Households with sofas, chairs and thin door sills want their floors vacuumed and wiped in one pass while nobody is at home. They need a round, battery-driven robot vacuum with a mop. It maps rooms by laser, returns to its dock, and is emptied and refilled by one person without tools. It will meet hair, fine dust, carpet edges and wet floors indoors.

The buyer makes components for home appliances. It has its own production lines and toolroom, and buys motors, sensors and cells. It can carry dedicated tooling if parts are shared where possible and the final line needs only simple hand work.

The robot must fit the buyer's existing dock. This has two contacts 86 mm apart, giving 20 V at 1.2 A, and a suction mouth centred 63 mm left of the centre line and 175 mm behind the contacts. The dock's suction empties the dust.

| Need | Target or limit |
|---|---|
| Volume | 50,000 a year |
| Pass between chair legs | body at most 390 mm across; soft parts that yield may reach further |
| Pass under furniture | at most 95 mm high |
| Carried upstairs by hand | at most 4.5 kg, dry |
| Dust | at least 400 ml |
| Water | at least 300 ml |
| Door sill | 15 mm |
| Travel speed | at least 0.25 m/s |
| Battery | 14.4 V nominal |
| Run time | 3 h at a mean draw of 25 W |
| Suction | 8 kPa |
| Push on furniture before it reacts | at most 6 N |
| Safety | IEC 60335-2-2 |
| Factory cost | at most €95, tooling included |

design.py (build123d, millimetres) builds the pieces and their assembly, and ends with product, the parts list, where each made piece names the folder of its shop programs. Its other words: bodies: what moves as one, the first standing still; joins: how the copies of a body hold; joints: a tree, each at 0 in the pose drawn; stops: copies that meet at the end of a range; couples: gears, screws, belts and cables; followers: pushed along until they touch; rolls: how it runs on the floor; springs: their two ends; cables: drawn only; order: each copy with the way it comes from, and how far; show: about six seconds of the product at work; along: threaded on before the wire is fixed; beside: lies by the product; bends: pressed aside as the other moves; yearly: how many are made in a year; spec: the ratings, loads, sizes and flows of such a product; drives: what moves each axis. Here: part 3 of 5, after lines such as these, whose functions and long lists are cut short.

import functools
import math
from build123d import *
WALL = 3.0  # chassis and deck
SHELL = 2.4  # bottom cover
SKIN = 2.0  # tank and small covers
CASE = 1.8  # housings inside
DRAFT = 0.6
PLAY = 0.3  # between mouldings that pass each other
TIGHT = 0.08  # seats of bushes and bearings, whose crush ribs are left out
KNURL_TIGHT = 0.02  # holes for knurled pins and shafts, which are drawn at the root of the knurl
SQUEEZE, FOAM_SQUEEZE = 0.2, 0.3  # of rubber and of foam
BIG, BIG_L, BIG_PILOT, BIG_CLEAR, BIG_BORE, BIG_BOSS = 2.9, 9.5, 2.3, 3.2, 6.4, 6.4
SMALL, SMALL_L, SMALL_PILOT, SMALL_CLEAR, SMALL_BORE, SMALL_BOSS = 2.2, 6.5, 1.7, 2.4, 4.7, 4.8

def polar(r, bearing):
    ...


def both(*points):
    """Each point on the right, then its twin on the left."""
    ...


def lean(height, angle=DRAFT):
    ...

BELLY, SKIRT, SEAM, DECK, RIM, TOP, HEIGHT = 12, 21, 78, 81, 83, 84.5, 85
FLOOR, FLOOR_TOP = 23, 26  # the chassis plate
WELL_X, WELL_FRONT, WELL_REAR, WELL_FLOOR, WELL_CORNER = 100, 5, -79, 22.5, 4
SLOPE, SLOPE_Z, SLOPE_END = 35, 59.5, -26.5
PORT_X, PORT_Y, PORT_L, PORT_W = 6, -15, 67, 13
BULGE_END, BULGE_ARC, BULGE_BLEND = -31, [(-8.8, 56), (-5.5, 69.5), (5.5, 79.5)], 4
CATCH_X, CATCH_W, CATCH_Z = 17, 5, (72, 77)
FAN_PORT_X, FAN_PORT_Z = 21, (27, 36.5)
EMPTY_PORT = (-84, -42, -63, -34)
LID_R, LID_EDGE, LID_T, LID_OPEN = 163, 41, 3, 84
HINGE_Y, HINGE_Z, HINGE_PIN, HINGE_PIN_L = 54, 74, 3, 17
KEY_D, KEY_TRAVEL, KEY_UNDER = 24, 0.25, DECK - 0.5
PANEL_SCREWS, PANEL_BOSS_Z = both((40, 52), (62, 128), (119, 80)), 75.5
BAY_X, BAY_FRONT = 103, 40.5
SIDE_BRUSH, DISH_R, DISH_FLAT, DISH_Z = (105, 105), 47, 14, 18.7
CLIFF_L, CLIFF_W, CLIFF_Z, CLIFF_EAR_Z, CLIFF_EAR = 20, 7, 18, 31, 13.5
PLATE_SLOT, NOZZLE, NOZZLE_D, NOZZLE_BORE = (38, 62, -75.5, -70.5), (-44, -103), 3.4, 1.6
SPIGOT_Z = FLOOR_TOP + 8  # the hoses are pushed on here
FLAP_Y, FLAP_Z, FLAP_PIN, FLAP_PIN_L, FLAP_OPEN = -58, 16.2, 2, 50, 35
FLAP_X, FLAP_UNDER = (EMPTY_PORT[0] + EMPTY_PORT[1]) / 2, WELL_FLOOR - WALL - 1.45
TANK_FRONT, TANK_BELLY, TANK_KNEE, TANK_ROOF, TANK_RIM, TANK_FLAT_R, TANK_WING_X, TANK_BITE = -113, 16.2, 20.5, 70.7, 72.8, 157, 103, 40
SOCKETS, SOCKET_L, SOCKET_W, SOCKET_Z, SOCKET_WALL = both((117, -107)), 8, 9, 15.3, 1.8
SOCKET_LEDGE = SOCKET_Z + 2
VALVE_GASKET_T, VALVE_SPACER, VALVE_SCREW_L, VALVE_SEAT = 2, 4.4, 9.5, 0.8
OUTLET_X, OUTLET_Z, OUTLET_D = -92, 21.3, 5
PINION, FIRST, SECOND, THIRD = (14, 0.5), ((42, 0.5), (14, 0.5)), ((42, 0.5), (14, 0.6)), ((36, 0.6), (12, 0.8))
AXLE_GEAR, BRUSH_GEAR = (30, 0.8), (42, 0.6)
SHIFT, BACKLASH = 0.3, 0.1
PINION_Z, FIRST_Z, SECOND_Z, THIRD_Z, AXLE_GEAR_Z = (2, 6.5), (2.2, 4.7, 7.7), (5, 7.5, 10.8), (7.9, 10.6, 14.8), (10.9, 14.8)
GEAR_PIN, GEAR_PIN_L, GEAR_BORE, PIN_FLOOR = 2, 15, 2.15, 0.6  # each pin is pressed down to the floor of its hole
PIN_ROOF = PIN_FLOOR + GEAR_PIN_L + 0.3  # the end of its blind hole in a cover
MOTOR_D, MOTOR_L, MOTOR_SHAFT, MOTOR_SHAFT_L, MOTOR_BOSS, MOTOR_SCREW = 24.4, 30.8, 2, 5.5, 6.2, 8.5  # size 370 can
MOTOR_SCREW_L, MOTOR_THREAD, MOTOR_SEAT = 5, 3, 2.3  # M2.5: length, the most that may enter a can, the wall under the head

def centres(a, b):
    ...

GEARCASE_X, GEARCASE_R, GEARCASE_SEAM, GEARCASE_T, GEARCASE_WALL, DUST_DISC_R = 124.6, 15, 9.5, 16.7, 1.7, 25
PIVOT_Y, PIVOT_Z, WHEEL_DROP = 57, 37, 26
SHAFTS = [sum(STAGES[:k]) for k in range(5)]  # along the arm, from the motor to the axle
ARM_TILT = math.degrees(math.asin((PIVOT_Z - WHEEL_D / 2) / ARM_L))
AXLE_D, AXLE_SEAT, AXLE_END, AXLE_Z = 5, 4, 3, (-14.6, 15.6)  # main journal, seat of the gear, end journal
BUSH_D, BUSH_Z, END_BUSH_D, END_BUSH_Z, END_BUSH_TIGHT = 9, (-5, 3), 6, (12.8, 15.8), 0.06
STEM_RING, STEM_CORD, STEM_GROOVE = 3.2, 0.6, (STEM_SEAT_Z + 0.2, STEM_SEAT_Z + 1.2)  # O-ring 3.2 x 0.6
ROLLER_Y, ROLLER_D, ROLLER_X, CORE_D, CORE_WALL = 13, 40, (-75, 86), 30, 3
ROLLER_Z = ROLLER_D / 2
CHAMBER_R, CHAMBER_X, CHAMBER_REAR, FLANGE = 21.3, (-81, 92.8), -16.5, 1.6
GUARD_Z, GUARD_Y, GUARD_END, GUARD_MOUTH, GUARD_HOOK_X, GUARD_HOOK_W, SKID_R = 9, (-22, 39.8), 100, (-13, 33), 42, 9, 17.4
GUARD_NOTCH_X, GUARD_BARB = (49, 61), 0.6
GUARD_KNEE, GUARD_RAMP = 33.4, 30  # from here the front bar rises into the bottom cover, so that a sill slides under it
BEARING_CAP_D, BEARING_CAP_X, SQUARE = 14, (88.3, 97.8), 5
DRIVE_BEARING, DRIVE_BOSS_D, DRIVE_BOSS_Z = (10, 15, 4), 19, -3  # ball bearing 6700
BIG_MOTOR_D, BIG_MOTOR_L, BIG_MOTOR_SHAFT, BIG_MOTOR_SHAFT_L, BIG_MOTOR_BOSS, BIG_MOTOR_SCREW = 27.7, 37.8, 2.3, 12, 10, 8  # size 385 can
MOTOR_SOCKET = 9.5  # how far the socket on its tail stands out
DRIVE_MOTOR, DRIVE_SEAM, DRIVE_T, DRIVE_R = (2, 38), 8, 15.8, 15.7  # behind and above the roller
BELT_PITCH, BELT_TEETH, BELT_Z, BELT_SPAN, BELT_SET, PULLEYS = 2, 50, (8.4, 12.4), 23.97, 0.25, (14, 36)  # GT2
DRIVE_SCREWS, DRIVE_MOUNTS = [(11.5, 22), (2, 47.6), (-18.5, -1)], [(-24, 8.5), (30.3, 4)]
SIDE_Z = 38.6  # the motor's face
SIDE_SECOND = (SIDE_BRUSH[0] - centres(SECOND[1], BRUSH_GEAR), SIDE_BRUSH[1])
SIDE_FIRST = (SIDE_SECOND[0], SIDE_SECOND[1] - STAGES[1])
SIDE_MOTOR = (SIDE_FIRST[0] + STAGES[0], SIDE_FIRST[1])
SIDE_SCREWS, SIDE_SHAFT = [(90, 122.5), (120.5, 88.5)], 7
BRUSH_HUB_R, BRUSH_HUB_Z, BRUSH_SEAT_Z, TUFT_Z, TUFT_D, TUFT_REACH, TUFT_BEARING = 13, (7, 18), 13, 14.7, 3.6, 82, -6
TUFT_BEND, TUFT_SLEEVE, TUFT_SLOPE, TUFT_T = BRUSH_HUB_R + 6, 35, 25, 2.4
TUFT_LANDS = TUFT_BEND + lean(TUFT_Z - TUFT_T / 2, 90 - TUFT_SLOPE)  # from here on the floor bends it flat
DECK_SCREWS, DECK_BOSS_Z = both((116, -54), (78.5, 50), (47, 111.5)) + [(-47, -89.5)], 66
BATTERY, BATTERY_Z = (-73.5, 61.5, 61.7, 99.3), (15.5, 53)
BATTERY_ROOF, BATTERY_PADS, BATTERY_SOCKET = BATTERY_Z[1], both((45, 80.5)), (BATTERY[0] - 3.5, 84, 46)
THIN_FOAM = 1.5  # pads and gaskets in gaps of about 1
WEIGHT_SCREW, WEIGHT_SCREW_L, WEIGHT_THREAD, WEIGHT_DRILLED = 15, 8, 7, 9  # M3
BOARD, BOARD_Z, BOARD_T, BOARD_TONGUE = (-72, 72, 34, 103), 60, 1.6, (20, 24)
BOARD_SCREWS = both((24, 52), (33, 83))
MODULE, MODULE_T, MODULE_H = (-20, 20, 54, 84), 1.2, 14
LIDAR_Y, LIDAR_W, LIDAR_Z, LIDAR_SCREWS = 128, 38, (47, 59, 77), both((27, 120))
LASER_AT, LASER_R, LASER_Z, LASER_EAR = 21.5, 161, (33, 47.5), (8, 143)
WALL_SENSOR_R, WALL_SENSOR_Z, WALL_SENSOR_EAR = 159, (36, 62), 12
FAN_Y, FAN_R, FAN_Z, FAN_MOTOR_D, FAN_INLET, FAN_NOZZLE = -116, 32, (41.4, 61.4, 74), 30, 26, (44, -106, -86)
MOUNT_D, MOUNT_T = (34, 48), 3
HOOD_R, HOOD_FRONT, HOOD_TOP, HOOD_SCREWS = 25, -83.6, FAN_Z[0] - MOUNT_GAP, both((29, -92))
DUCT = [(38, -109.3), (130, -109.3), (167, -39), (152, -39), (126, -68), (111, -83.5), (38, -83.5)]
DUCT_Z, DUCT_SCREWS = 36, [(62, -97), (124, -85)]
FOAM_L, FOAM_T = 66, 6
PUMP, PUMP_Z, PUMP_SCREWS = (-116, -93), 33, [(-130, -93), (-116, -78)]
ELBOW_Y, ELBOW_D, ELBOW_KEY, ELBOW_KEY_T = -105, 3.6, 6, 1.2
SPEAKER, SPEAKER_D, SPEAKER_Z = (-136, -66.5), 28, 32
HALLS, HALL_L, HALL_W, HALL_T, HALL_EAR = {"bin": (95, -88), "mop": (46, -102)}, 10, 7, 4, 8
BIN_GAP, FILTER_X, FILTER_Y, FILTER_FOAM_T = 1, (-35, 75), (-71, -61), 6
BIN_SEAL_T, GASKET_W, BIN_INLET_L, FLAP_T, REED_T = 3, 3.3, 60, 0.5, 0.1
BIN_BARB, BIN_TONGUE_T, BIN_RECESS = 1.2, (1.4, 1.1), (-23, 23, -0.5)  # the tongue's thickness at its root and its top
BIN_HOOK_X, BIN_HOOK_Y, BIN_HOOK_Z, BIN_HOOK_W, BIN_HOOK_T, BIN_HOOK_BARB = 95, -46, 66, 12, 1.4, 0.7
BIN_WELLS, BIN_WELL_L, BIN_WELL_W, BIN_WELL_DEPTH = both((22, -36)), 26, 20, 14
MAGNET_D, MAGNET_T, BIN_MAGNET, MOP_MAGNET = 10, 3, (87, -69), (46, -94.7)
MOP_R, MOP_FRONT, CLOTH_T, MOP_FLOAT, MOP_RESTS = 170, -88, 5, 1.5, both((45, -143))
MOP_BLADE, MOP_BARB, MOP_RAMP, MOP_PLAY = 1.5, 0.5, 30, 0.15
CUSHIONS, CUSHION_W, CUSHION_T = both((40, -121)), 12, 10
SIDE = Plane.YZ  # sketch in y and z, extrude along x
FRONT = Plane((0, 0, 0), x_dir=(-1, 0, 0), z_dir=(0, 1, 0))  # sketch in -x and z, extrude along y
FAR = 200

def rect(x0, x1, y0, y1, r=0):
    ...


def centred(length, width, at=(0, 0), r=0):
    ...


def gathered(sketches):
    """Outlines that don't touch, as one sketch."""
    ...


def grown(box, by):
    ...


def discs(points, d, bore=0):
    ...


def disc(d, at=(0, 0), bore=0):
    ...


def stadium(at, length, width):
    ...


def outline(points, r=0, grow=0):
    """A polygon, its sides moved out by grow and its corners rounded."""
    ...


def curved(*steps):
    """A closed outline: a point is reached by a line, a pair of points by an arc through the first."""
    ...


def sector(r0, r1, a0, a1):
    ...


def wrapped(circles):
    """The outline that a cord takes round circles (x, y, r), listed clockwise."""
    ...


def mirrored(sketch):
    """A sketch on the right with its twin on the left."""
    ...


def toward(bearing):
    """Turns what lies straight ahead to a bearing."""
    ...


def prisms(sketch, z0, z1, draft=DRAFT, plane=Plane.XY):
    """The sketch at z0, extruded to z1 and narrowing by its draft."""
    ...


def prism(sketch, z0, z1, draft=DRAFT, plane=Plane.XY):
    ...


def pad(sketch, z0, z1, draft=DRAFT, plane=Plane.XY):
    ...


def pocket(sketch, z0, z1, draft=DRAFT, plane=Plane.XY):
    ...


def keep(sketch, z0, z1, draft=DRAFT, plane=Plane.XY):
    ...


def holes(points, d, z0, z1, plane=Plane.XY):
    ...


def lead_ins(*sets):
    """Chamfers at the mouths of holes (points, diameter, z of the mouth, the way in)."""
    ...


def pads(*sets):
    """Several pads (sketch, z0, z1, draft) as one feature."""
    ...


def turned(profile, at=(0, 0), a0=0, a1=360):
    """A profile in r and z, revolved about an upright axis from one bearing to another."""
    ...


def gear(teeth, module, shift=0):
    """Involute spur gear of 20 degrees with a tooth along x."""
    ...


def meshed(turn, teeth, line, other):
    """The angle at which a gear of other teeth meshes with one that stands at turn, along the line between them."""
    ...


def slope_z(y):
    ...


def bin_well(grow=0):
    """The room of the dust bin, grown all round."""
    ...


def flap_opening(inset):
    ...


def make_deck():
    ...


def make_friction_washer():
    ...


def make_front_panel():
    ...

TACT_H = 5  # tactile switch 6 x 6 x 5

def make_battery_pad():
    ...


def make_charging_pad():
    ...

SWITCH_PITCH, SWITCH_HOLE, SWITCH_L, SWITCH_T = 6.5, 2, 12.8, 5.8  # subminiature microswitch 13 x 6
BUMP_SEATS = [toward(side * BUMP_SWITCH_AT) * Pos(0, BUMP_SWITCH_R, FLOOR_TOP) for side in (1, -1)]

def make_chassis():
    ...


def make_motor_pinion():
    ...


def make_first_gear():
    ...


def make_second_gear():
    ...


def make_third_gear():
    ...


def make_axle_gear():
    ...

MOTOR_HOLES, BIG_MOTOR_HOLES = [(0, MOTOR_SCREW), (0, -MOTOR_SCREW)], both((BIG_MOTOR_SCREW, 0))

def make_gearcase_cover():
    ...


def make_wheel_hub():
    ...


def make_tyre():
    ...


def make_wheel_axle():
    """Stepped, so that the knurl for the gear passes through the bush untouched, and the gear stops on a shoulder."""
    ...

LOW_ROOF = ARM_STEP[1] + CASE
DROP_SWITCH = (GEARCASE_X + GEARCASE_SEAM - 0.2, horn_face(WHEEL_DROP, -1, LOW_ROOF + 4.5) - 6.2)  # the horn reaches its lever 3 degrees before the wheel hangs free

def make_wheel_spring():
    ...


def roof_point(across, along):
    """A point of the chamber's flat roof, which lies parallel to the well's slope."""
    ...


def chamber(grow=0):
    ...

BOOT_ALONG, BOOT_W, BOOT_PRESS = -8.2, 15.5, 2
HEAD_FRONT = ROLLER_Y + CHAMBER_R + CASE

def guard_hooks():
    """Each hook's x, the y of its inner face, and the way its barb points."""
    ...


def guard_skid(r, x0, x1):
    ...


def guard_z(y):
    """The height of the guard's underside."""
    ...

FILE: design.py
def make_roller_guard():
    left, floor, ledge = CHAMBER_X[0] + PLAY, GUARD_Z + SKIN, ROLLER_Z + SKIN
    tip, crest = 0.2 + GUARD_BARB, ledge + GUARD_BARB + 0.05
    under = [(y, guard_z(y)) for y in (-FAR, GUARD_KNEE, BAY_FRONT)]
    with BuildPart() as guard:
        pad(outline(under + [(y, z + SKIN) for y, z in under[::-1]]), -FAR, FAR, 0, SIDE)
        keep(rect(left, GUARD_END, *GUARD_Y, 2), 0, ROLLER_Z, 0)
        pad(rect(left, GUARD_END, CHAMBER_REAR, HEAD_FRONT) - rect(-FAR, GUARD_END - SKIN, CHAMBER_REAR + CASE, HEAD_FRONT - CASE), floor, ROLLER_Z)
        ends = [(left, ROLLER_X[0] - 0.6), (ROLLER_X[1] + 0.6, GUARD_END)]
        for x0, x1 in ends:  # skids under the roller's ends
            add(guard_skid(SKID_R, -FAR, FAR) & prism(rect(x0, x1, -FAR, FAR), floor, 0))
        add(guard_skid(SKID_R - CASE, -FAR, FAR) & prism(rect(-FAR, GUARD_END - SKIN, -FAR, FAR), floor, 0), mode=Mode.SUBTRACT)
        pocket(rect(ends[0][1], ends[1][0], *GUARD_MOUTH), GUARD_Z, floor, 0)
        pad(centred(2.4, 9, (BEARING_CAP_X[1] - 3, ROLLER_Y)), ROLLER_Z - SKID_R + 0.9, ROLLER_Z - 4)  # bears on the bearing cap
        add(guard_skid(BEARING_CAP_D / 2 + 0.1, 0, BEARING_CAP_X[1]), mode=Mode.SUBTRACT)
        for x, y, way in guard_hooks():
            pocket(rect(x - GUARD_HOOK_W / 2 - 0.5, x + GUARD_HOOK_W / 2 + 0.5, y, y + way * 1.5), GUARD_Z, ROLLER_Z, 0)
            root = guard_z(y) + SKIN
            hook = [(0, root), (0.12, ledge - 0.05), (tip, crest), (tip, crest + 0.3), (-0.3, crest + 2.5), (-1.2, crest + 2.5), (-1.5, root)]  # its 45 degree ramp lets a hand pull it off
            add(prism(outline([(y + way * u, z) for u, z in hook]), -FAR, FAR, 0, SIDE) & prism(centred(GUARD_HOOK_W, FAR, (x, 0)), floor, 30))
        pocket(mirrored(rect(*GUARD_NOTCH_X, GUARD_Y[0] - 1, CHAMBER_REAR - PLAY)), GUARD_Z, floor, 0)  # finger notches
        pad(mirrored(centred(3, 2.8, (GUARD_NOTCH_X[0] - 3, GUARD_Y[0] + 1.8), 0.6)), GUARD_Z, GUARD_Z - 1.5, 0)  # grips
    return guard.part


LIP = [(0, 0), (-3.5, 0), (-3.5, -1.2), (-0.4, -1.2), (7.6, -8.2), (8.3, -7.5)]  # section in y and z; it leans forward, 5.6 clear of the roller


def make_guard_lip():
    with BuildPart() as lip:
        pad(outline([(y + GUARD_MOUTH[0], z + GUARD_Z) for y, z in LIP]), ROLLER_X[0], ROLLER_X[1], 0, SIDE)
    return lip.part


# The roller: z along its axis, from the driven end of the plush

ROLLER_L = ROLLER_X[1] - ROLLER_X[0]


def make_roller_core():
    with BuildPart() as core:
        pad(disc(CORE_D, bore=CORE_D - 2 * CORE_WALL), 0, ROLLER_L, 0)
    return core.part


def make_roller_plush():
    with BuildPart() as plush:
        pad(disc(ROLLER_D, bore=CORE_D), 0, ROLLER_L, 0)
    return plush.part


def roller_cap():
    """A flange under z = 0 with a hollow plug that is bonded into the core."""
    bore = CORE_D - 2 * CORE_WALL
    return turned([(0, -CASE), (CORE_D / 2, -CASE), (CORE_D / 2, 0), (bore / 2 - 0.05, 0), (bore / 2 - 0.05 - lean(8), 8), (bore / 2 - 1.7, 8), (bore / 2 - 1.9, 0), (0, 0)])


def make_roller_drive_cap():
    case = CHAMBER_X[0] - ROLLER_X[0]
    neck = case - DRIVE_BOSS_Z + 0.2
    with BuildPart() as cap:
        add(roller_cap())
        pad(disc(9), -CASE, neck, 0)
        pad(disc(DRIVE_BOSS_D + 3.6, bore=DRIVE_BOSS_D + 1), -CASE, case + 0.8)  # a skirt over the bearing's boss keeps hair out
        pad(centred(SQUARE, SQUARE, r=0.8), neck, neck - 4)
        pocket(disc(4.5), 0, neck + 1.5, 0)
    return cap.part


def make_roller_idle_cap():
    with BuildPart() as cap:
        add(roller_cap())
        pad(disc(5.4), -CASE, -CASE - 2, 0)
        pad(disc(4 + TIGHT), -CASE - 2, -CASE - 6.2, 0)  # seat of a 684 bearing
    return cap.part


def make_bearing_cap():
    length = BEARING_CAP_X[1] - BEARING_CAP_X[0] - 0.1
    with BuildPart() as cap:
        pad(disc(BEARING_CAP_D), length, 0)
        pocket(disc(9.5), 0, 1.5, 9)  # lead-in
        holes([(0, 0)], 9 - TIGHT, 0, 5.5)  # seat of a 684 bearing
        pocket(disc(7.4), 5.5, length - SKIN, 2)
    return cap.part


# The roller's drive: z outward from the frame's left end, x rearward and y up from the roller's axis

def pulley_r(teeth):
    return teeth * BELT_PITCH / 2 / math.pi


def idler_place():
    """The step pulley stands a gear centre from the roller and a belt span from the motor."""
    gears, far = centres(SECOND[1], BRUSH_GEAR), math.hypot(*DRIVE_MOTOR)
    angle = math.atan2(DRIVE_MOTOR[1], DRIVE_MOTOR[0]) + math.acos((gears ** 2 + far ** 2 - BELT_SPAN ** 2) / (2 * gears * far))
    return gears * math.cos(angle), gears * math.sin(angle)


IDLER = idler_place()
BELT_LAND, BELT_BACK = 0.254, 0.376  # GT2


def drive_plan(inset=0):
    return wrapped([(0, 0, DRIVE_R - inset), (*IDLER, 15.3 - inset), (*DRIVE_MOTOR, 13.2 - inset)])


def drive_outline(inset=0):
    return drive_plan(inset) + disc(SMALL_BOSS + 2.4 - 2 * inset, DRIVE_SCREWS[2])


def make_drive_case():
    end = prism(chamber(CASE), 0, 1, 0).faces().sort_by(Axis.Z)[0]
    apron = [(y, guard_z(y)) for y in (CHAMBER_REAR, GUARD_KNEE, HEAD_FRONT)] + [(y, ROLLER_Z + 1) for y in (HEAD_FRONT, CHAMBER_REAR)]  # shuts the guard's end, flush with its underside
    with BuildPart() as case:
        pad(Pos(ROLLER_Y, -ROLLER_Z) * end.mirror(Plane.YZ) + discs(DRIVE_MOUNTS, 6) + outline([(ROLLER_Y - y, z - ROLLER_Z) for y, z in apron]), 0, SKIN, 0)
        pad(drive_outline(), 0, DRIVE_SEAM)
        pocket(drive_plan(CASE), DRIVE_SEAM, SKIN)
        pad(discs(DRIVE_SCREWS[:2], SMALL_BOSS + 0.6), SKIN, DRIVE_SEAM)
        holes(DRIVE_SCREWS, SMALL_PILOT, 1.2, DRIVE_SEAM)
        pad(disc(DRIVE_BOSS_D), 0, DRIVE_BOSS_Z, 0)
        holes([(0, 0)], DRIVE_BEARING[1] - TIGHT, SKIN - DRIVE_BEARING[2], SKIN)  # seat of a 6700 bearing
        holes([(0, 0)], DRIVE_BEARING[1] - 1.6, DRIVE_BOSS_Z, SKIN)
        lead_ins(([(0, 0)], DRIVE_BEARING[1], SKIN, -1))
        holes([IDLER], GEAR_PIN - KNURL_TIGHT, PIN_FLOOR, SKIN)
        pad(Pos(*DRIVE_MOTOR) * stadium((0, 0), 2 * BIG_MOTOR_SCREW + 5.6, 6), SKIN, MOTOR_SEAT, 0)
        holes([DRIVE_MOTOR], BIG_MOTOR_BOSS + 2 * BELT_SET, 0, MOTOR_SEAT)  # the motor shifts in its holes to set the belt
        pocket(Pos(*DRIVE_MOTOR) * discs(BIG_MOTOR_HOLES, 2.5 + 2 * BELT_SET), 0, MOTOR_SEAT, 0)
        holes(DRIVE_MOUNTS, SMALL_CLEAR, 0, SKIN)
    return case.part


def make_drive_cover():
    inside = DRIVE_T - CASE
    with BuildPart() as cover:
        pad(drive_outline(lean(DRIVE_SEAM)), DRIVE_SEAM, DRIVE_T)
        pocket(drive_plan(CASE), DRIVE_SEAM, inside)
        pad(discs(DRIVE_SCREWS[:2], SMALL_BORE + 2.2) & drive_plan(1), inside, DRIVE_SEAM)
        holes(DRIVE_SCREWS, SMALL_BORE - 0.2, DRIVE_T, DRIVE_SEAM + 1.5)
        holes(DRIVE_SCREWS, SMALL_CLEAR, DRIVE_SEAM, DRIVE_T)
        pad(disc(7), inside, DRIVE_SEAM - 0.5)
        holes([(0, 0)], 4.2, 0, inside)
        pad(disc(GEAR_PIN + 2 * CASE, IDLER), DRIVE_T, PIN_ROOF + 1.2)  # shuts the step pulley's pin in
        holes([IDLER], GEAR_PIN + 0.05, 0, PIN_ROOF)
        lead_ins(([(0, 0)], 4.2, DRIVE_SEAM - 0.5, 1), ([IDLER], GEAR_PIN, inside, 1))
    return cover.part


def pulley(teeth):
    r = pulley_r(teeth) - BELT_LAND
    return disc(2 * r) - discs([polar(r - 0.15, 360 * k / teeth) for k in range(teeth)], 1.25)


def make_motor_pulley():
    with BuildPart() as wheel:
        pad(pulley(PULLEYS[0]), BELT_Z[1] + 0.2, BELT_Z[0] - 0.6, 0)
        pad(disc(6), BELT_Z[0] - 0.6, BELT_Z[0] - 3.4, 2)
        pad(disc(2 * pulley_r(PULLEYS[0]) + 2.4), BELT_Z[1] + 0.2, BELT_Z[1] + 1.1, 0)
        holes([(0, 0)], BIG_MOTOR_SHAFT - 2 * KNURL_TIGHT, 0, BIG_MOTOR_SHAFT_L)  # it bottoms on the shaft's end
        lead_ins(([(0, 0)], BIG_MOTOR_SHAFT, BELT_Z[0] - 3.4, 1))
    return wheel.part


def make_step_pulley():
    """Its bore and its gear teeth get PAO grease with PTFE at assembly; the belt stays dry."""
    flange, top = BELT_Z[0] - 0.2, DRIVE_T - CASE - 0.2
    with BuildPart() as wheel:
        pad(gear(*SECOND[1], SHIFT), SKIN + 0.2, flange - 1, 0)
        pad(disc(2 * pulley_r(PULLEYS[1]) + 2.4), flange - 1, flange, 0)
        pad(pulley(PULLEYS[1]), flange, top, 0)
        pocket(disc(2 * pulley_r(PULLEYS[1]) - 5.5, bore=6), top, flange + 0.8)
        holes([(0, 0)], GEAR_BORE, 0, DRIVE_T)
    return wheel.part


def make_roller_gear():
    face = SKIN + 0.2, DRIVE_SEAM - 1.8
    with BuildPart() as wheel:
        pad(gear(*BRUSH_GEAR, -SHIFT), *face, 0)
        pad(disc(DRIVE_BEARING[0] + 1.4), face[0], SKIN, 0)
        pad(disc(DRIVE_BEARING[0] + TIGHT), SKIN, DRIVE_BOSS_Z, 0)  # seat of a 6700 bearing
        pad(disc(6), face[1], DRIVE_SEAM - 0.7, 0)
        pad(disc(4), DRIVE_SEAM - 0.7, DRIVE_SEAM + 4.5, 0)
        pocket(centred(SQUARE + 0.2, SQUARE + 0.2, r=0.6), DRIVE_BOSS_Z, 3.8)
    return wheel.part


# Side brush

def side_plan(grow=0):
    return wrapped([(*SIDE_BRUSH, 13.7 + grow), (*SIDE_MOTOR, 11.7 + grow), (*SIDE_FIRST, 11.7 + grow), (*SIDE_SECOND, 11.7 + grow)])


def make_side_gear_lid():
    roof = SIDE_Z - GEARCASE_WALL
    with BuildPart() as lid:
        pad(side_plan(CASE), FLOOR_TOP, SIDE_Z)
        for at, inward in zip(SIDE_SCREWS, (SIDE_SECOND, SIDE_MOTOR)):
            pad(wrapped([(*at, 3), (*inward, 6)]), FLOOR_TOP, FLOOR_TOP + SKIN, 0)
        pocket(side_plan(), FLOOR_TOP, roof)
        pad(disc(5.2, SIDE_BRUSH), roof, SIDE_Z - THIRD_Z[0] + 0.2)
        pad(disc(3, SIDE_BRUSH), SIDE_Z - THIRD_Z[0] + 0.2, FLOOR_TOP + 1)
        pad(disc(4.2, SIDE_SECOND), roof, SIDE_Z - SECOND_Z[0] + 0.2)
        holes([SIDE_FIRST, SIDE_SECOND], GEAR_PIN + 0.05, FLOOR_TOP, SIDE_Z)
        lead_ins(([SIDE_FIRST], GEAR_PIN, roof, 1), ([SIDE_SECOND], GEAR_PIN, SIDE_Z - SECOND_Z[0] + 0.2, 1))
        holes([SIDE_MOTOR], MOTOR_BOSS + 0.1, roof, SIDE_Z)
        pad(Pos(*SIDE_MOTOR) * discs(MOTOR_HOLES, 5.6), roof, SIDE_Z - MOTOR_SEAT, 0)
        pocket(Pos(*SIDE_MOTOR) * discs(MOTOR_HOLES, 2.8), SIDE_Z - MOTOR_SEAT, SIDE_Z, 0)
        holes(SIDE_SCREWS, SMALL_CLEAR, FLOOR_TOP, FLOOR_TOP + SKIN)
    return lid.part


def tuft_root(grow=0):
    """The root of a tuft, lying forward from the hub."""
    return prism(disc(TUFT_D + 2 * grow, (0, TUFT_Z)), 6 - grow, BRUSH_HUB_R + (3 if grow else 7), 0, FRONT)


def make_side_brush_hub():
    low, top = BRUSH_HUB_Z
    with BuildPart() as hub:
        add(turned(curved((0, low), (5, low), ((10.5, low + 2.8), (BRUSH_HUB_R, TUFT_Z)), (BRUSH_HUB_R - 0.1, top), (0, top))))
        add([toward(120 * k) * tuft_root(1.3) for k in range(3)])
        for k in range(3):
            pocket(sector(5.5, BRUSH_HUB_R - 2.6, 120 * k + 32, 120 * k + 88), top, low + 4.5, 3)
        pocket(centred(SQUARE - 0.2, SQUARE - 0.2, r=0.5), top, BRUSH_SEAT_Z)
        holes([(0, 0)], SMALL_BORE + 0.6, low, BRUSH_SEAT_Z - SKIN)
        holes([(0, 0)], 8.4, low, low + 0.3)
        holes([(0, 0)], SMALL_CLEAR, low, top)
        add([toward(120 * k) * tuft_root() for k in range(3)], mode=Mode.SUBTRACT)
    return hub.part


# Air path

def hood_plan(inset=0):
    r = HOOD_R - inset
    return disc(2 * r, (0, FAN_Y)) + rect(-r, r, FAN_Y, HOOD_FRONT + 5)


def make_inlet_hood():
    with BuildPart() as hood:
        pad(hood_plan(), FLOOR_TOP, HOOD_TOP)
        pad(mirrored(centred(10, 6, (HOOD_SCREWS[0][0] - 2, HOOD_SCREWS[0][1]), 2.5)), FLOOR_TOP, FLOOR_TOP + SKIN, 0)
        pocket(hood_plan(SKIN), FLOOR_TOP, HOOD_TOP - SKIN)
        keep(rect(-FAR, FAR, -FAR, HOOD_FRONT), FLOOR_TOP, HOOD_TOP)
        holes([(0, FAN_Y)], FAN_INLET + 3, FLOOR_TOP, HOOD_TOP)
        holes(HOOD_SCREWS, SMALL_CLEAR, FLOOR_TOP, HOOD_TOP)
    return hood.part


def make_hood_gasket():
    with BuildPart() as gasket:
        pad(rect(-HOOD_R, HOOD_R, FLOOR + 0.5, HOOD_TOP + 1, 1) - rect(-FAN_PORT_X, FAN_PORT_X, *FAN_PORT_Z, 2), 0, 3, 0)
    return gasket.part


def make_blower_mount():
    with BuildPart() as ring:
        pad(disc(MOUNT_D[1], bore=MOUNT_D[0]), 0, MOUNT_T, 0)
    return ring.part


def duct_mouth():
    """A frame at the middle of the duct's mouth: y points out of it."""
    (x0, y0), (x1, y1) = DUCT[1:3]
    return Pos((x0 + x1) / 2, (y0 + y1) / 2) * toward(math.degrees(math.atan2(x1 - x0, y1 - y0)) + 90)


def make_exhaust_duct():
    floor = DUCT_Z + SKIN
    with BuildPart() as duct:
        pad(outline(DUCT, 1.5), DUCT_Z, SEAM - 0.2)
        pocket(outline(DUCT, 1, -2.2), SEAM - 0.2, floor)
        pocket(duct_mouth() * centred(FOAM_L - 4, 8), SEAM, floor)
        pocket(rect(DUCT[0][0] - 2, DUCT[0][0] + 4, FAN_NOZZLE[1] - 0.6, FAN_NOZZLE[2] + 0.6), SEAM, FAN_Z[0] - 0.2)
        holes(DUCT_SCREWS, SMALL_CLEAR, DUCT_Z, floor)
    return duct.part


FOAM_H = SEAM - DUCT_Z - SKIN


def make_exhaust_foam():
    with BuildPart() as foam:
        pad(centred(FOAM_L, FOAM_H, r=1), 0, FOAM_T, 0)
    return foam.part


def board_outline():
    return outline([BOARD[0::2], (-BOARD_TONGUE[0], BOARD[2]), (-BOARD_TONGUE[0], BOARD_TONGUE[1]), BOARD_TONGUE, (BOARD_TONGUE[0], BOARD[2]), BOARD[1:3], BOARD[1::2], BOARD[0::3]], 1.5)


def make_main_board():
    with BuildPart() as board:
        pad(board_outline(), 0, BOARD_T, 0)
        holes(BOARD_SCREWS, 2.7, 0, BOARD_T)
    return board.part


# Dust bin and mop plate, drawn where they fit the robot

BIN_FLOOR, BIN_TOP = WELL_FLOOR + BIN_GAP, SEAM
FILTER_TOP, FILTER_FRONT = BIN_TOP - BIN_SEAL_T * (1 - FOAM_SQUEEZE), FILTER_Y[1] + FILTER_FOAM_T * (1 - FOAM_SQUEEZE)
BARB_Z = CATCH_Z[1] - 0.1  # top of the barbs that latch in the deck's windows
SLOPE_RISE = 1 / math.cos(math.radians(SLOPE))  # the height that a unit of thickness takes on the slope


def bin_flutes(grow=0):
    """Upright flutes in the bin's sides, where the hooks of its lid lie."""
    return mirrored(rect(BIN_HOOK_X - grow, FAR, BIN_HOOK_Y - BIN_HOOK_W / 2 - 4 - grow, BIN_HOOK_Y + BIN_HOOK_W / 2 + 4 + grow, 1 + grow))


def bin_recess(grow=0):
    """The room behind the catch's tongue."""
    return rect(*grown((*BIN_RECESS, 50), grow), 1 + grow)


def bin_body(inset=0):
    """The well's room less the gap, with the corner at the bulge and the flutes left out."""
    corner = rect(-FAR, BULGE_END + 3 + inset, BULGE_ARC[0][0] - 3 - inset, FAR, 3)
    body = (bin_well(-BIN_GAP - inset) & prism(rect(-FAR, FAR, -FAR, FAR), 0, BIN_TOP, 0)) - prism(corner, FLOOR, DECK) - prisms(bin_flutes(inset), BIN_TOP, FLOOR, -DRAFT)
    return body - prism(bin_recess(inset), BIN_TOP, FLOOR, -DRAFT) if inset else body


def tongue_root():
    return slope_z(WELL_FRONT - BIN_GAP) + (BIN_GAP + CASE) * SLOPE_RISE - 0.5


def bin_front(z):
    return WELL_FRONT - BIN_GAP - lean(DECK - z)


def make_dust_bin():
    floor, rear = BIN_FLOOR + CASE, WELL_REAR + BIN_GAP + 1.2
    with BuildPart() as tub:
        add(bin_body())
        add(bin_body(CASE), mode=Mode.SUBTRACT)
        for x, way in zip(FILTER_X, (-1, 1)):  # slots for the filters, whose lips squeeze the foam
            lips = [rect(x + way, x - way * 3, y0, y1) for y0, y1 in ((FILTER_FRONT, FILTER_FRONT + 2.2), (FILTER_Y[0] - 2.2, FILTER_Y[0]))]
            pad(rect(x + way * 0.1, x + way * 2.3, rear, FILTER_FRONT + 2.2) + lips, floor, FILTER_TOP)
        pocket(bin_recess(), BIN_TOP, tongue_root())
        root, face, tip, half = tongue_root(), bin_front(BARB_Z), WELL_FRONT + BIN_BARB, CATCH_X + CATCH_W / 2
        tongue = outline([(bin_front(root), root), (face, BARB_Z), (face - 0.05, DECK), (face - 0.05 - BIN_TONGUE_T[1], DECK), (bin_front(root) - BIN_TONGUE_T[0], root)])
        add(prism(tongue, -FAR, FAR, 0, SIDE) & prism(rect(-half, half, -FAR, FAR), root, DECK))  # the catch stands before the front wall
        barb = outline([(face - 0.3, CATCH_Z[0] - 0.3), (tip, BARB_Z - 0.6), (tip, BARB_Z), (face - 0.3, BARB_Z)])  # square; a thumb in the deck's notch presses them back
        for x in (CATCH_X, -CATCH_X):
            pad(barb, x - CATCH_W / 2 + 0.5, x + CATCH_W / 2 - 0.5, 0, SIDE)
        pad(mirrored(centred(2, BIN_HOOK_W + 2, (BIN_HOOK_X, BIN_HOOK_Y))), BIN_TOP, BIN_HOOK_Z)  # the lid's hooks snap under these
        pocket(stadium((PORT_X, PORT_Y), BIN_INLET_L, PORT_W), SLOPE_Z, FLOOR_TOP + 5)
        pocket(flap_opening(5), BELLY, floor, 0)
        pad(discs(both((WELL_X - 9, WELL_REAR + 20), (WELL_X - 9, SLOPE_END - 8)), 5), BIN_FLOOR, WELL_FLOOR, 0)  # feet
        pad(disc(MAGNET_D + 3, BIN_MAGNET), floor, floor + MAGNET_T, 0)
        holes([BIN_MAGNET], MAGNET_D + 0.1, BIN_FLOOR, BIN_FLOOR + MAGNET_T)
        pocket(rect(-FAN_PORT_X, FAN_PORT_X, *FAN_PORT_Z, 2), WELL_REAR - 5, WELL_REAR + 5, 0, FRONT)
    return tub.part


def bin_plan(inset):
    x, front, rear = WELL_X - BIN_GAP - inset, WELL_FRONT - BIN_GAP - inset, WELL_REAR + BIN_GAP + inset
    step, back = BULGE_END + 2.5 + inset, BULGE_ARC[0][0] - 2.5 - inset
    return outline([(-x, rear), (x, rear), (x, front), (step, front), (step, back), (-x, back)], max(3 - inset, 1)) - bin_recess(inset)


def seal_opening(inset=0):
    """What the lid's seal leaves open: the dust's room, less the filters."""
    filters, edge = rect(*grown((*FILTER_X, -FAR, FILTER_FRONT), 4 + inset), 2 + inset), CASE + GASKET_W * (1 - FOAM_SQUEEZE) + inset
    return bin_plan(edge) - bin_flutes(edge) - filters


def bin_hook_windows():
    return mirrored(rect(BIN_HOOK_X - 0.4, BIN_HOOK_X + 1.1, BIN_HOOK_Y - BIN_HOOK_W / 2 - 0.5, BIN_HOOK_Y + BIN_HOOK_W / 2 + 0.5))


def make_bin_lid():
    top, back, catch = BIN_TOP + SKIN, BIN_HOOK_X + 1.1, BIN_HOOK_Z - 0.1
    tip = BIN_HOOK_X + 1 - lean(BIN_TOP - BIN_HOOK_Z) - BIN_HOOK_BARB
    hook = [(back, BIN_TOP), (back - lean(BIN_TOP - catch), catch), (tip, catch), (tip, catch - 0.5), (back - 0.1, catch - 4), (back, catch - 7), (back + BIN_HOOK_T - 0.25, catch - 7), (back + BIN_HOOK_T, BIN_TOP)]
    wells = lambda grow: gathered(centred(BIN_WELL_L + 2 * grow, BIN_WELL_W + 2 * grow, at, 5 + grow) for at in BIN_WELLS)
    with BuildPart() as lid:
        pad(bin_plan(0), BIN_TOP, top, 0)
        pad(seal_opening() - seal_opening(1.5), BIN_TOP, BIN_TOP - BIN_SEAL_T, 0)  # backs the seal
        pad(wells(CASE), BIN_TOP, top - BIN_WELL_DEPTH - CASE)
        pocket(wells(0), top, top - BIN_WELL_DEPTH)  # thumb and finger lift the bin by the bar between these, over its middle
        pocket(bin_hook_windows(), BIN_TOP, top, 0)
        for side in (1, -1):  # a thumb pulls a hook out by its tail, once the bin is out of the well
            add(prism(outline([(-side * x, z) for x, z in hook]), -FAR, FAR, 0, FRONT) & prism(centred(2 * FAR, BIN_HOOK_W, (0, BIN_HOOK_Y)), BIN_TOP, FLOOR))
    return lid.part


def make_bin_seal():
    """Squeezed sideways against the bin's wall, and downward onto the filters."""
    edge = CASE - GASKET_W * FOAM_SQUEEZE
    with BuildPart() as seal:
        pad(bin_plan(edge) - bin_flutes(edge) - seal_opening(), 0, BIN_SEAL_T, 0)
    return seal.part


def make_inlet_gasket():
    port = lambda grow: stadium((0, 0), PORT_L + 2 * grow, PORT_W * SLOPE_RISE + 2 * grow)
    with BuildPart() as gasket:
        pad(port(GASKET_W) - port(0), 0, THIN_FOAM, 0)
    return gasket.part


def make_outlet_gasket():
    port = -FAN_PORT_X, FAN_PORT_X, *FAN_PORT_Z
    with BuildPart() as gasket:
        pad(rect(*grown(port, GASKET_W), 2 + GASKET_W) - rect(*port, 2), 0, THIN_FOAM, 0)
    return gasket.part


FILTER_H = FILTER_TOP - BIN_FLOOR - CASE


def make_filter_foam():
    with BuildPart() as foam:
        pad(centred(FILTER_X[1] - FILTER_X[0], FILTER_H, r=1), 0, FILTER_FOAM_T, 0)
    return foam.part


def flap_sheet(thickness):
    with BuildPart() as sheet:
        pad(rect(*grown(EMPTY_PORT, -2.5), 2), 0, thickness, 0)
    return sheet.part


def make_bin_flap():
    return flap_sheet(FLAP_T)


def make_flap_reed():
    """Backs the flap against the blower's suction, and springs it shut."""
    return flap_sheet(REED_T)


def make_inlet_flap():
    """It lies inside on the slope, fast along its upper edge; the air lifts it."""
    half = PORT_W / 2 * SLOPE_RISE
    with BuildPart() as flap:
        pad(rect(-BIN_INLET_L / 2 - 1.5, BIN_INLET_L / 2 + 1.5, -half - 2, half + 5, 2), 0, FLAP_T, 0)
    return flap.part


def mop_plan(grow=0):
    return disc(2 * (MOP_R + grow)) & rect(-FAR, FAR, -FAR, MOP_FRONT + grow)


MOP_TOP, MOP_CATCH, CUSHION_Z = CLOTH_T + WALL, SOCKET_LEDGE + MOP_FLOAT, TANK_BELLY - CUSHION_T * (1 - FOAM_SQUEEZE)
MOP_ROOT = SOCKET_L / 2 - MOP_PLAY - lean(MOP_CATCH - MOP_TOP)  # from a socket's middle to the back of a blade, at its foot


def mop_windows():
    """The mould reaches the barbs through these."""
    return gathered(centred(1.5, SOCKET_W + 1, (x + way * (MOP_ROOT + 0.75), y)) for x, y in SOCKETS for way in (1, -1))


def make_mop_plate():
    """It floats up and down under the tank, so that the wheels keep the robot's weight."""
    back, crest = SOCKET_L / 2 - MOP_PLAY, SOCKET_L / 2 + MOP_BARB
    foot, high, tip = MOP_CATCH - lean(MOP_PLAY, 90 - MOP_RAMP), MOP_CATCH + lean(MOP_BARB, 90 - MOP_RAMP), FLOOR - MOP_FLOAT - 0.2
    blade = [(MOP_ROOT, MOP_TOP), (back, foot), (crest, high), (crest, high + 0.2), (back - 0.1, tip), (back - MOP_BLADE + 0.15, tip), (MOP_ROOT - MOP_BLADE, MOP_TOP)]
    with BuildPart() as plate:
        pad(mop_plan() & rect(-135, 135, -FAR, FAR), CLOTH_T, MOP_TOP, 0)
        pocket(mop_windows(), CLOTH_T, MOP_TOP, 0)
        for x, y in SOCKETS:  # two barbed blades click into each socket of the tank; their ramps let a hand pull them out
            for way in (1, -1):
                add(prism(outline([(-x - way * u, z) for u, z in blade]), -FAR, FAR, 0, FRONT) & prism(centred(20, SOCKET_W - 2 * MOP_PLAY, (x, y)), MOP_TOP, tip))
        pad(discs(MOP_RESTS, 8, 4.5), MOP_TOP, TANK_BELLY - MOP_FLOAT)  # end its rise
        pad(gathered(centred(CUSHION_W, CUSHION_W, at, 1) for at in CUSHIONS), MOP_TOP, CUSHION_Z, 0)
        pocket(stadium((0, NOZZLE[1] - 1), 200, 6), MOP_TOP, MOP_TOP - 1, 0)  # gutter under the nozzle
        holes([(x, NOZZLE[1] - 1) for x in range(-90, 91, 30)], 2, CLOTH_T, MOP_TOP)
        pad(disc(MAGNET_D + 3, MOP_MAGNET), MOP_TOP - 1, MOP_TOP + MAGNET_T - 1, 0)
        holes([MOP_MAGNET], MAGNET_D + 0.1, MOP_TOP - 1, MOP_TOP + MAGNET_T)
    return plate.part


def make_mop_cushion():
    """Soft sponge, of 20 kPa as it is squeezed: the two press the cloth down with 6 N."""
    with BuildPart() as cushion:
        pad(centred(CUSHION_W, CUSHION_W, r=1), 0, CUSHION_T, 0)
    return cushion.part


def make_mop_cloth():
    with BuildPart() as cloth:
        pad(mop_plan(3) & rect(-138, 138, -FAR, FAR), 0, CLOTH_T, 0)
    return cloth.part


# Bought parts

def tapping_screw(d, length):
    """Pan head thread-forming screw, its shank toward -z."""
    head, high = 0.95 * d, 0.83 * d
    with BuildPart() as screw:
        add(turned([(0, -length), (0.1 * d, -length), (d / 2, 0.8 * d - length), (d / 2, 0), (head, 0), (head, 0.58 * high), (0.66 * head, high), (0, high)]))
        pocket(centred(d, 0.22 * d) + centred(0.22 * d, d), high, high / 2, 0)
    return screw.part


def make_motor_screw():
    with BuildPart() as screw:  # ISO 7045 M2.5, with a locking patch
        add(turned([(0, -MOTOR_SCREW_L), (0.95, -MOTOR_SCREW_L), (1.25, 0.3 - MOTOR_SCREW_L), (1.25, 0), (2.5, 0), (2.5, 0.95), (1.45, 2.1), (0, 2.1)]))
        pocket(centred(2.4, 0.5) + centred(0.5, 2.4), 2.1, 1, 0)
    return screw.part


def dowel(d, length, edge=0.3):
    with BuildPart() as pin:  # knurled where it is pressed in
        pad(disc(d), 0, length, 0)
        chamfer(pin.edges().filter_by(GeomType.CIRCLE), edge)
    return pin.part


def ring(outer, bore, length, edge=0):
    with BuildPart() as part:
        pad(disc(outer, bore=bore), 0, length, 0)
        if edge:
            chamfer(part.edges().filter_by(GeomType.CIRCLE), edge)
    return part.part


def motor_can(d, length, shaft, boss, boss_h, screws, tail):
    """Its face on z = 0, the can behind it, and on its tail an encoder, a socket or tabs."""
    with BuildPart() as can:
        pad(disc(d), 0, 5 - length, 0)
        fillet(can.edges().group_by(Axis.Z)[-1], 0.8)
        pad(disc(d - 1), 5 - length, -length, 0)
        pad(disc(boss), 0, boss_h, 0)
        if tail == "tabs":
            pad(disc(boss), -length, -length - 2, 0)
            pad(mirrored(centred(0.4, 2.6, (d / 3, 0))), -length, -length - 3, 0)
        else:
            pad(disc(d - 1.5), -length, -length - 1.6, 0)  # board
            if tail == "encoder":
                pad(disc(12), -length - 1.6, -length - 5, 0)  # cap over the magnet disc
            else:
                pad(centred(5.8, 7.4, (-d / 3, 0)), -length - 1.6, -length - MOTOR_SOCKET, 0)  # JST XH
        holes([(0, 0)], shaft + 0.04, -8, boss_h)
        holes(screws, 2.5, 0, -MOTOR_THREAD - 0.5)
    return can.part


def motor_shaft(d, length):
    with BuildPart() as shaft:
        pad(disc(d), -7.9, length, 0)
        chamfer(shaft.edges().group_by(Axis.Z)[-1], 0.2)
    return shaft.part


SWITCH_HINGE, SWITCH_LEVER, SWITCH_LIFT, SWITCH_TRAVEL = (-5.4, 5.3), 10.8, 12.5, 10.5


def make_switch_case():
    with BuildPart() as case:
        pad(rect(-SWITCH_L / 2, SWITCH_L / 2, -1.5, 5), 0, SWITCH_T, 0)
        pad(gathered(rect(x - 0.25, x + 0.25, -5, -1.5) for x in (-5.08, 0, 5.08)), 2.3, 3.5, 0)  # terminals
        holes(both((SWITCH_PITCH / 2, 0)), SWITCH_HOLE, 0, SWITCH_T)
        holes([SWITCH_HINGE], 1.3, 1.2, 4.6)
    return case.part


def make_switch_lever():
    with BuildPart() as lever:
        pad(disc(1.2) + rect(0, SWITCH_LEVER, -0.15, 0.15), 1.3, 4.5, 0)
    return lever.part


def make_tact_case():
    with BuildPart() as case:
        pad(centred(6, 6), 0, 3.5, 0)
        holes([(0, 0)], 3.6, 2.2, 3.5)
    return case.part


def make_tact_plunger():
    with BuildPart() as plunger:
        pad(disc(3.5), 2.2 + KEY_TRAVEL, TACT_H, 0)
    return plunger.part


def make_cliff_sensor():
    with BuildPart() as sensor:
        pad(centred(CLIFF_L, CLIFF_W, r=2.8), CLIFF_Z, CLIFF_EAR_Z + 1.5, 0)
        pad(rect(0, CLIFF_EAR + 2.6, -2.6, 2.6, 2), CLIFF_EAR_Z, CLIFF_EAR_Z + 1.5, 0)
        pad(mirrored(centred(7, 4.4, (4.5, 0), 1.5)), CLIFF_Z, CLIFF_Z - 0.8, 0)  # emitter and receiver
        holes([(CLIFF_EAR, 0)], SMALL_CLEAR, CLIFF_EAR_Z, CLIFF_EAR_Z + 1.5)
    return sensor.part


def make_hall_switch():
    with BuildPart() as switch:
        pad(centred(HALL_L, HALL_W, r=1), 0, HALL_T, 0)
        pad(rect(0, HALL_EAR + 2.6, -2.6, 2.6, 2), 0, 1.5, 0)
        holes([(HALL_EAR, 0)], SMALL_CLEAR, 0, 1.5)
    return switch.part


def make_weight_screw():
    with BuildPart() as screw:  # ISO 7045 M3
        add(turned([(0, -WEIGHT_SCREW_L), (1.15, -WEIGHT_SCREW_L), (1.5, 0.36 - WEIGHT_SCREW_L), (1.5, 0), (2.8, 0), (2.8, 1.1), (1.6, 2.4), (0, 2.4)]))
        pocket(centred(2.8, 0.6) + centred(0.6, 2.8), 2.4, 1.1, 0)
    return screw.part


def make_obstacle_laser():
    with BuildPart() as laser:
        pad(rect(-13, 13, LASER_R - 14, LASER_R, 1), *LASER_Z, 0)
        pad(rect(-12, 12, LASER_EAR[1] - 3, LASER_R - 13, 2), LASER_Z[0], LASER_Z[0] + 1.5, 0)
        pad(discs(both((6.5, sum(LASER_Z) / 2)), 7), LASER_R, LASER_R + 1.5, 0, FRONT)  # line laser and camera
        holes(both(LASER_EAR), SMALL_CLEAR, *LASER_Z)
    return laser.part


def make_wall_sensor():
    with BuildPart() as sensor:
        pad(centred(16, 10, (0, WALL_SENSOR_R), 1), *WALL_SENSOR_Z, 0)
        pad(rect(0, WALL_SENSOR_EAR + 3, WALL_SENSOR_R - 3, WALL_SENSOR_R + 3, 2), WALL_SENSOR_Z[0], WALL_SENSOR_Z[0] + 1.5, 0)
        pad(discs([(0, WALL_SENSOR_Z[0] + 7), (0, WALL_SENSOR_Z[1] - 7)], 7), WALL_SENSOR_R + 5, WALL_SENSOR_R + 6.5, 0, FRONT)
        holes([(WALL_SENSOR_EAR, WALL_SENSOR_R)], SMALL_CLEAR, *WALL_SENSOR_Z)
    return sensor.part

def make_navigation_module():
    x0, x1, y0, y1 = MODULE
    with BuildPart() as module:
        pad(rect(*MODULE), 0, MODULE_T, 0)
        pad(rect(*grown(MODULE, -1.5), 1), MODULE_T, MODULE_T + 5, 0)  # shield and base of the heat sink
        pad(gathered(rect(x - 0.7, x + 0.7, y0 + 2, y1 - 2) for x in range(x0 + 4, x1 - 3, 4)), MODULE_T + 5, MODULE_H, 0)
    return module.part


def make_lidar_base():
    low, deck, top = LIDAR_Z
    ears = [(x, y - LIDAR_Y) for x, y in LIDAR_SCREWS]
    with BuildPart() as base:
        pad(centred(LIDAR_W, LIDAR_W, r=5), low, deck, 0)
        pad(stadium((0, ears[0][1]), 2 * ears[0][0] + 7, 7), low, low + 1.5, 0)
        holes([(0, 0)], 12.1, low + 2, deck)
        holes(ears, SMALL_CLEAR, low, deck)
    return base.part


def make_lidar_head():
    low, deck, top = LIDAR_Z
    with BuildPart() as head:
        pad(disc(35), deck + 0.4, top, 0)
        fillet(head.edges().group_by(Axis.Z)[-1], 2)
        pad(disc(12), low + 2, deck + 0.4, 0)
        holes(both((6, deck + 8.5)), 8, 14, 20, FRONT)  # emitter and receiver
    return head.part


def make_blower_housing():
    low, high, top = FAN_Z
    nozzle = FAN_NOZZLE[1] - FAN_Y, FAN_NOZZLE[2] - FAN_Y
    with BuildPart() as blower:
        pad(disc(2 * FAN_R) + rect(0, FAN_NOZZLE[0], *nozzle), low, high, 0)
        pad(disc(FAN_MOTOR_D), high, top, 0)
        pad(disc(FAN_INLET + 2.6), low, HOOD_TOP - SKIN, 0)
        pocket(disc(2 * FAN_R - 3) + rect(0, FAN_NOZZLE[0], nozzle[0] + 1.5, nozzle[1] - 1.5), low + 1.5, high - 1.5, 0)
        holes([(0, 0)], FAN_INLET, FLOOR, low + 2)
        holes([(0, 0)], 3.05, low, top - 2)
    return blower.part


def make_blower_impeller():
    low, high, top = FAN_Z
    with BuildPart() as impeller:
        pad(disc(48), high - 3.5, high - 2.2, 0)
        pad(gathered(toward(40 * k) * outline([(0, 12), (1, 12), (11, 21), (10, 21.4)]) for k in range(9)), high - 3.5, low + 4, 0)
        pad(disc(48, bore=FAN_INLET), low + 4, low + 3, 0)
        pad(disc(3), high - 3.5, top - 2, 0)
    return impeller.part


PUMP_AXIS_Z, PUMP_PORT = PUMP_Z + 13, 5.5


def make_pump_body():
    with BuildPart() as pump:
        pad(centred(20, 22, r=3), PUMP_Z, PUMP_Z + 24, 0)
        ears = [(x - PUMP[0], y - PUMP[1]) for x, y in PUMP_SCREWS]
        pads(*[(wrapped([(0, 0, 5), (*ear, 3)]), PUMP_Z, PUMP_Z + 1.5, 0) for ear in ears])
        pad(disc(15, (0, PUMP_AXIS_Z)), 10, 40, 0, SIDE)
        pad(discs([(0, PUMP_PORT), (0, -PUMP_PORT)], 3, 1.6), PUMP_Z + 24, PUMP_Z + 28, 0)
        holes([(0, PUMP_AXIS_Z)], 14.1, -7, 3, SIDE)
        holes([(0, PUMP_AXIS_Z)], 3.05, -10, 20, SIDE)
        holes(ears, SMALL_CLEAR, PUMP_Z, PUMP_Z + 1.5)
    return pump.part


def make_pump_rotor():
    with BuildPart() as rotor:
        pad(disc(14, (0, PUMP_AXIS_Z)), -6.95, -5.5, 0, SIDE)
        pad(discs([(u, PUMP_AXIS_Z + v) for u, v in (polar(4.3, 120 * k) for k in range(3))], 5), -5.5, 2.95, 0, SIDE)
        pad(disc(3, (0, PUMP_AXIS_Z)), -9.8, 19.9, 0, SIDE)
    return rotor.part


def make_water_elbow():
    with BuildPart() as elbow:
        pad(disc(ELBOW_D), OUTLET_Z - ELBOW_D / 2 - 0.2, SPIGOT_Z, 0)
        pad(centred(ELBOW_KEY, ELBOW_KEY), FLOOR, FLOOR + ELBOW_KEY_T, 0)  # the square aims it at the tank's valve
        pad(disc(ELBOW_D - 0.4, (0, OUTLET_Z)), 0, TANK_FRONT - ELBOW_Y - 4.5, 0, FRONT)
        holes([(0, 0)], 1.8, OUTLET_Z - 1, SPIGOT_Z)
        holes([(0, OUTLET_Z)], 1.6, 0, -20, FRONT)
    return elbow.part


def make_tank_valve():
    """Drawn open, as the elbow holds it; its slit shuts when the tank is drawn out."""
    bore, r = (ELBOW_D - 0.4) / 2, OUTLET_D / 2 + 0.2
    with BuildPart() as valve:
        add(turned([(bore, -0.6), (r + 0.8, -0.6), (r + 0.8, 0), (r, 0), (r, SKIN + 0.2), (r + 0.3, SKIN + 0.2), (r - 0.4, SKIN + 1.4), (bore, SKIN + 1.4)]))
    return valve.part


def make_stem_ring():
    with BuildPart() as seal:
        Torus((STEM_RING + STEM_CORD) / 2, STEM_CORD / 2)
    return seal.part


def make_speaker():
    with BuildPart() as speaker:
        add(turned([(0, -4.4), (6.7, -4.4), (6.7, -2.5), (10.5, -2.5), (11.7, 0), (SPEAKER_D / 2, 0), (SPEAKER_D / 2, 1.1), (12, 1.1), (5, -1), (0, -0.2)]))
    return speaker.part


def make_battery():
    with BuildPart() as pack:
        pad(rect(*BATTERY[2:], *BATTERY_Z, 9), *BATTERY[:2], 0, SIDE)
        pad(centred(8, 6, BATTERY_SOCKET[1:]), BATTERY_SOCKET[0], BATTERY[0] + 4, 0, SIDE)  # socket
    return pack.part


def make_belt():
    small, large = pulley_r(PULLEYS[0]), pulley_r(PULLEYS[1])
    band = lambda out: wrapped([(*DRIVE_MOTOR, small + out), (*IDLER, large + out)])
    with BuildPart() as belt:
        pad(band(BELT_BACK) - band(-BELT_LAND), *BELT_Z, 0)
        runs = band(-BELT_LAND).edges().filter_by(GeomType.LINE)
        pad(discs([tuple(run.position_at(0.5 + k * BELT_PITCH / run.length))[:2] for run in runs for k in range(-2, 3)], 1.1), *BELT_Z, 0)  # teeth of the free runs
    return belt.part


def tuft_line():
    """The middle of a tuft, in radius and height. Free, it would run on 16 below the floor."""
    return [(TUFT_BEND, TUFT_Z), (TUFT_LANDS, TUFT_T / 2), (TUFT_REACH, TUFT_T / 2)]


def make_tuft():
    fan = [(-1, TUFT_SLEEVE + 1), (-1, TUFT_SLEEVE - 4), (1, TUFT_SLEEVE - 4), (1, TUFT_SLEEVE + 1)]
    for k in range(5):
        x = 4.6 - 2 * k
        fan += [(x, TUFT_REACH), (x - 1.2, TUFT_REACH)] + ([(0.45 * (x - 1.6), TUFT_LANDS + 3)] if k < 4 else [])
    band = [(r, z + TUFT_T / 2) for r, z in tuft_line()] + [(r, z - TUFT_T / 2) for r, z in tuft_line()[::-1]]
    with BuildPart() as tuft:
        add(prism(outline(band), -FAR, FAR, 0, SIDE) & prism(outline(fan), 0, FLOOR, 0))
        add(tuft_root())
        add(Pos(0, TUFT_BEND, TUFT_Z) * Rot(-TUFT_SLOPE, 0, 0) * prism(disc(TUFT_D - 0.3), 0, TUFT_SLEEVE - TUFT_BEND + 1, 0, FRONT))  # sleeve
    return tuft.part


def make_flap_spring():
    """Two legs on a coil about x: one lies under the flap, the other under the bin well."""
    with BuildPart() as spring:
        pad(disc(3.2, bore=FLAP_PIN + 0.3), -5, 5, 0, SIDE)
        pad(outline([(0, 1.2), (12, FLAP_UNDER - FLAP_Z - 0.35), (12, FLAP_UNDER - FLAP_Z + 0.05), (0, 1.6)]), -5, -4.6, 0, SIDE)
        pad(outline([(-0.8, 0.9), (-6.2, WELL_FLOOR - WALL - FLAP_Z - 0.35), (-6.2, WELL_FLOOR - WALL - FLAP_Z + 0.05), (-0.8, 1.3)]), 4.6, 5, 0, SIDE)
    return spring.part


def make_hepa_filter():
    length, depth = FILTER_X[1] - FILTER_X[0], FILTER_Y[1] - FILTER_Y[0]
    with BuildPart() as cartridge:
        pad(centred(length, FILTER_H), 0, depth, 0)
        for start, z0, z1 in ((0, 0, depth - 1), (1, depth, 1)):  # pleats
            pocket(gathered(centred(2, FILTER_H - 6, (3 * (2 * k + start) - length / 2 + 5, 0)) for k in range(17)), z0, z1, 0)
    return cartridge.part


# Places

def down(points, z):
    """Screws that are driven downward, their heads bearing at z."""
    return [Pos(x, y, z) for x, y in points]


def up(points, z):
    return [Pos(x, y, z) * Rot(180, 0, 0) for x, y in points]


def spun(at, angle, z=0):
    return Pos(*at, z) * Rot(0, 0, angle)


def flat(location):
    return tuple(location.position)


SIDES = {"right": 1, "left": -1}
ARMS = [Plane((side * GEARCASE_X, PIVOT_Y, PIVOT_Z), (0, -math.cos(math.radians(ARM_TILT)), -math.sin(math.radians(ARM_TILT))), (side, 0, 0)).location for side in SIDES.values()]
WHEEL_TURNS = [0]
for driver, driven in ((PINION, FIRST[0]), (FIRST[1], SECOND[0]), (SECOND[1], THIRD[0]), (THIRD[1], AXLE_GEAR)):
    WHEEL_TURNS.append(meshed(WHEEL_TURNS[-1], driver[0], 0, driven[0]))
WHEEL_SHAFTS = [[arm * spun((x, 0), turn) for arm in ARMS] for x, turn in zip(SHAFTS, WHEEL_TURNS)]

SIDE_TURNS = [TUFT_BEARING]  # from the brush back to the motor, seen from below
for driven, line, driver in ((BRUSH_GEAR, 180, SECOND[1]), (SECOND[0], 90, FIRST[1]), (FIRST[0], 0, PINION)):
    SIDE_TURNS.append(meshed(SIDE_TURNS[-1], driven[0], line, driver[0]))
SIDE_SHAFTS = [place * Rot(0, 0, turn) for place, turn in zip(up([SIDE_MOTOR, SIDE_FIRST, SIDE_SECOND], SIDE_Z), SIDE_TURNS[::-1])]
BRUSH = Pos(*SIDE_BRUSH) * toward(TUFT_BEARING)

DRIVE = Plane((CHAMBER_X[0], ROLLER_Y, ROLLER_Z), (0, -1, 0), (-1, 0, 0)).location
IDLER_TURN = meshed(0, BRUSH_GEAR[0], math.degrees(math.atan2(IDLER[1], IDLER[0])), SECOND[1][0])
BOOT = Pos(PORT_X, *roof_point(CHAMBER_R + CASE, BOOT_ALONG)) * Rot(SLOPE, 0, 0)


def along_x(x, y, z, way=1):
    return Plane((x, y, z), (0, 1, 0), (way, 0, 0)).location


def along_y(x, y, z, way=1):
    return Plane((x, y, z), (-way, 0, 0), (0, way, 0)).location


LID = Pos(0, HINGE_Y, HINGE_Z) * Rot(-LID_OPEN, 0, 0) * Pos(0, -HINGE_Y, -HINGE_Z)
SWITCHES = BUMP_SEATS + [Pos(*DROP_SWITCH, LOW_ROOF + SWITCH_T) * Rot(0, 180, 0), Pos(-DROP_SWITCH[0], DROP_SWITCH[1], LOW_ROOF)]
BOARD_TOP = BOARD_Z + BOARD_T
FOAM = duct_mouth() * along_y(0, -2.4 - FOAM_T, DUCT_Z + SKIN + FOAM_H / 2)
ASIDE = 195
BIN = Pos(-115, 170, -WELL_FLOOR) * Rot(0, 0, ASIDE)
MOP = Pos(-140, 165) * Rot(0, 0, ASIDE)
FILTER_Z = BIN_FLOOR + CASE + FILTER_H / 2
INLET = Pos(PORT_X, PORT_Y, slope_z(PORT_Y) + BIN_GAP * SLOPE_RISE) * Rot(SLOPE + 180, 0, 0)
INLET_FLAP = Pos(PORT_X, PORT_Y, slope_z(PORT_Y) + (BIN_GAP + CASE) * SLOPE_RISE) * Rot(SLOPE, 0, 0)
OUTLET = Pos(0, WELL_REAR + BIN_GAP + lean(DECK), 0) * Rot(90 + DRAFT, 0, 0)

if __name__ == "__main__":
    big, small, long = tapping_screw(BIG, BIG_L), tapping_screw(SMALL, SMALL_L), tapping_screw(SMALL, VALVE_SCREW_L)
    motor_screw, gear_pin, hinge_pin = make_motor_screw(), dowel(GEAR_PIN, GEAR_PIN_L), dowel(HINGE_PIN, HINGE_PIN_L)
    wheel_motor, shaft = motor_can(MOTOR_D, MOTOR_L, MOTOR_SHAFT, MOTOR_BOSS, 1.5, MOTOR_HOLES, "encoder"), motor_shaft(MOTOR_SHAFT, MOTOR_SHAFT_L)
    pinion, first, second, third, axle_gear = make_motor_pinion(), make_first_gear(), make_second_gear(), make_third_gear(), make_axle_gear()
    gearcase_cover, hub, tyre, axle, spring = make_gearcase_cover(), make_wheel_hub(), make_tyre(), make_wheel_axle(), make_wheel_spring()
    bush, end_bush = ring(BUSH_D, AXLE_D + 0.04, BUSH_Z[1] - BUSH_Z[0], 0.3), ring(END_BUSH_D, AXLE_END + 0.04, END_BUSH_Z[1] - END_BUSH_Z[0], 0.3)
    hall, weight_screw, mop_cushion, magnet = make_hall_switch(), make_weight_screw(), make_mop_cushion(), dowel(MAGNET_D, MAGNET_T, 0.2)
    switch, lever, cliff, laser, contact = make_switch_case(), make_switch_lever(), make_cliff_sensor(), make_obstacle_laser(), make_charging_pad()
    mount, tuft, washer, cushion = make_blower_mount(), make_tuft(), make_friction_washer(), make_battery_pad()
    assembly = Compound(children=[
        Location() * make_chassis(),  # Chassis-1
        Location() * make_deck(),  # Deck-1
        *[at * big for at in up(DECK_SCREWS, DECK_BOSS_Z - SHELL)],  # Deck screw
        Location() * make_front_panel(),  # Front panel-1
        *[at * small for at in up(PANEL_SCREWS, PANEL_BOSS_Z - SKIN)],  # Panel screw
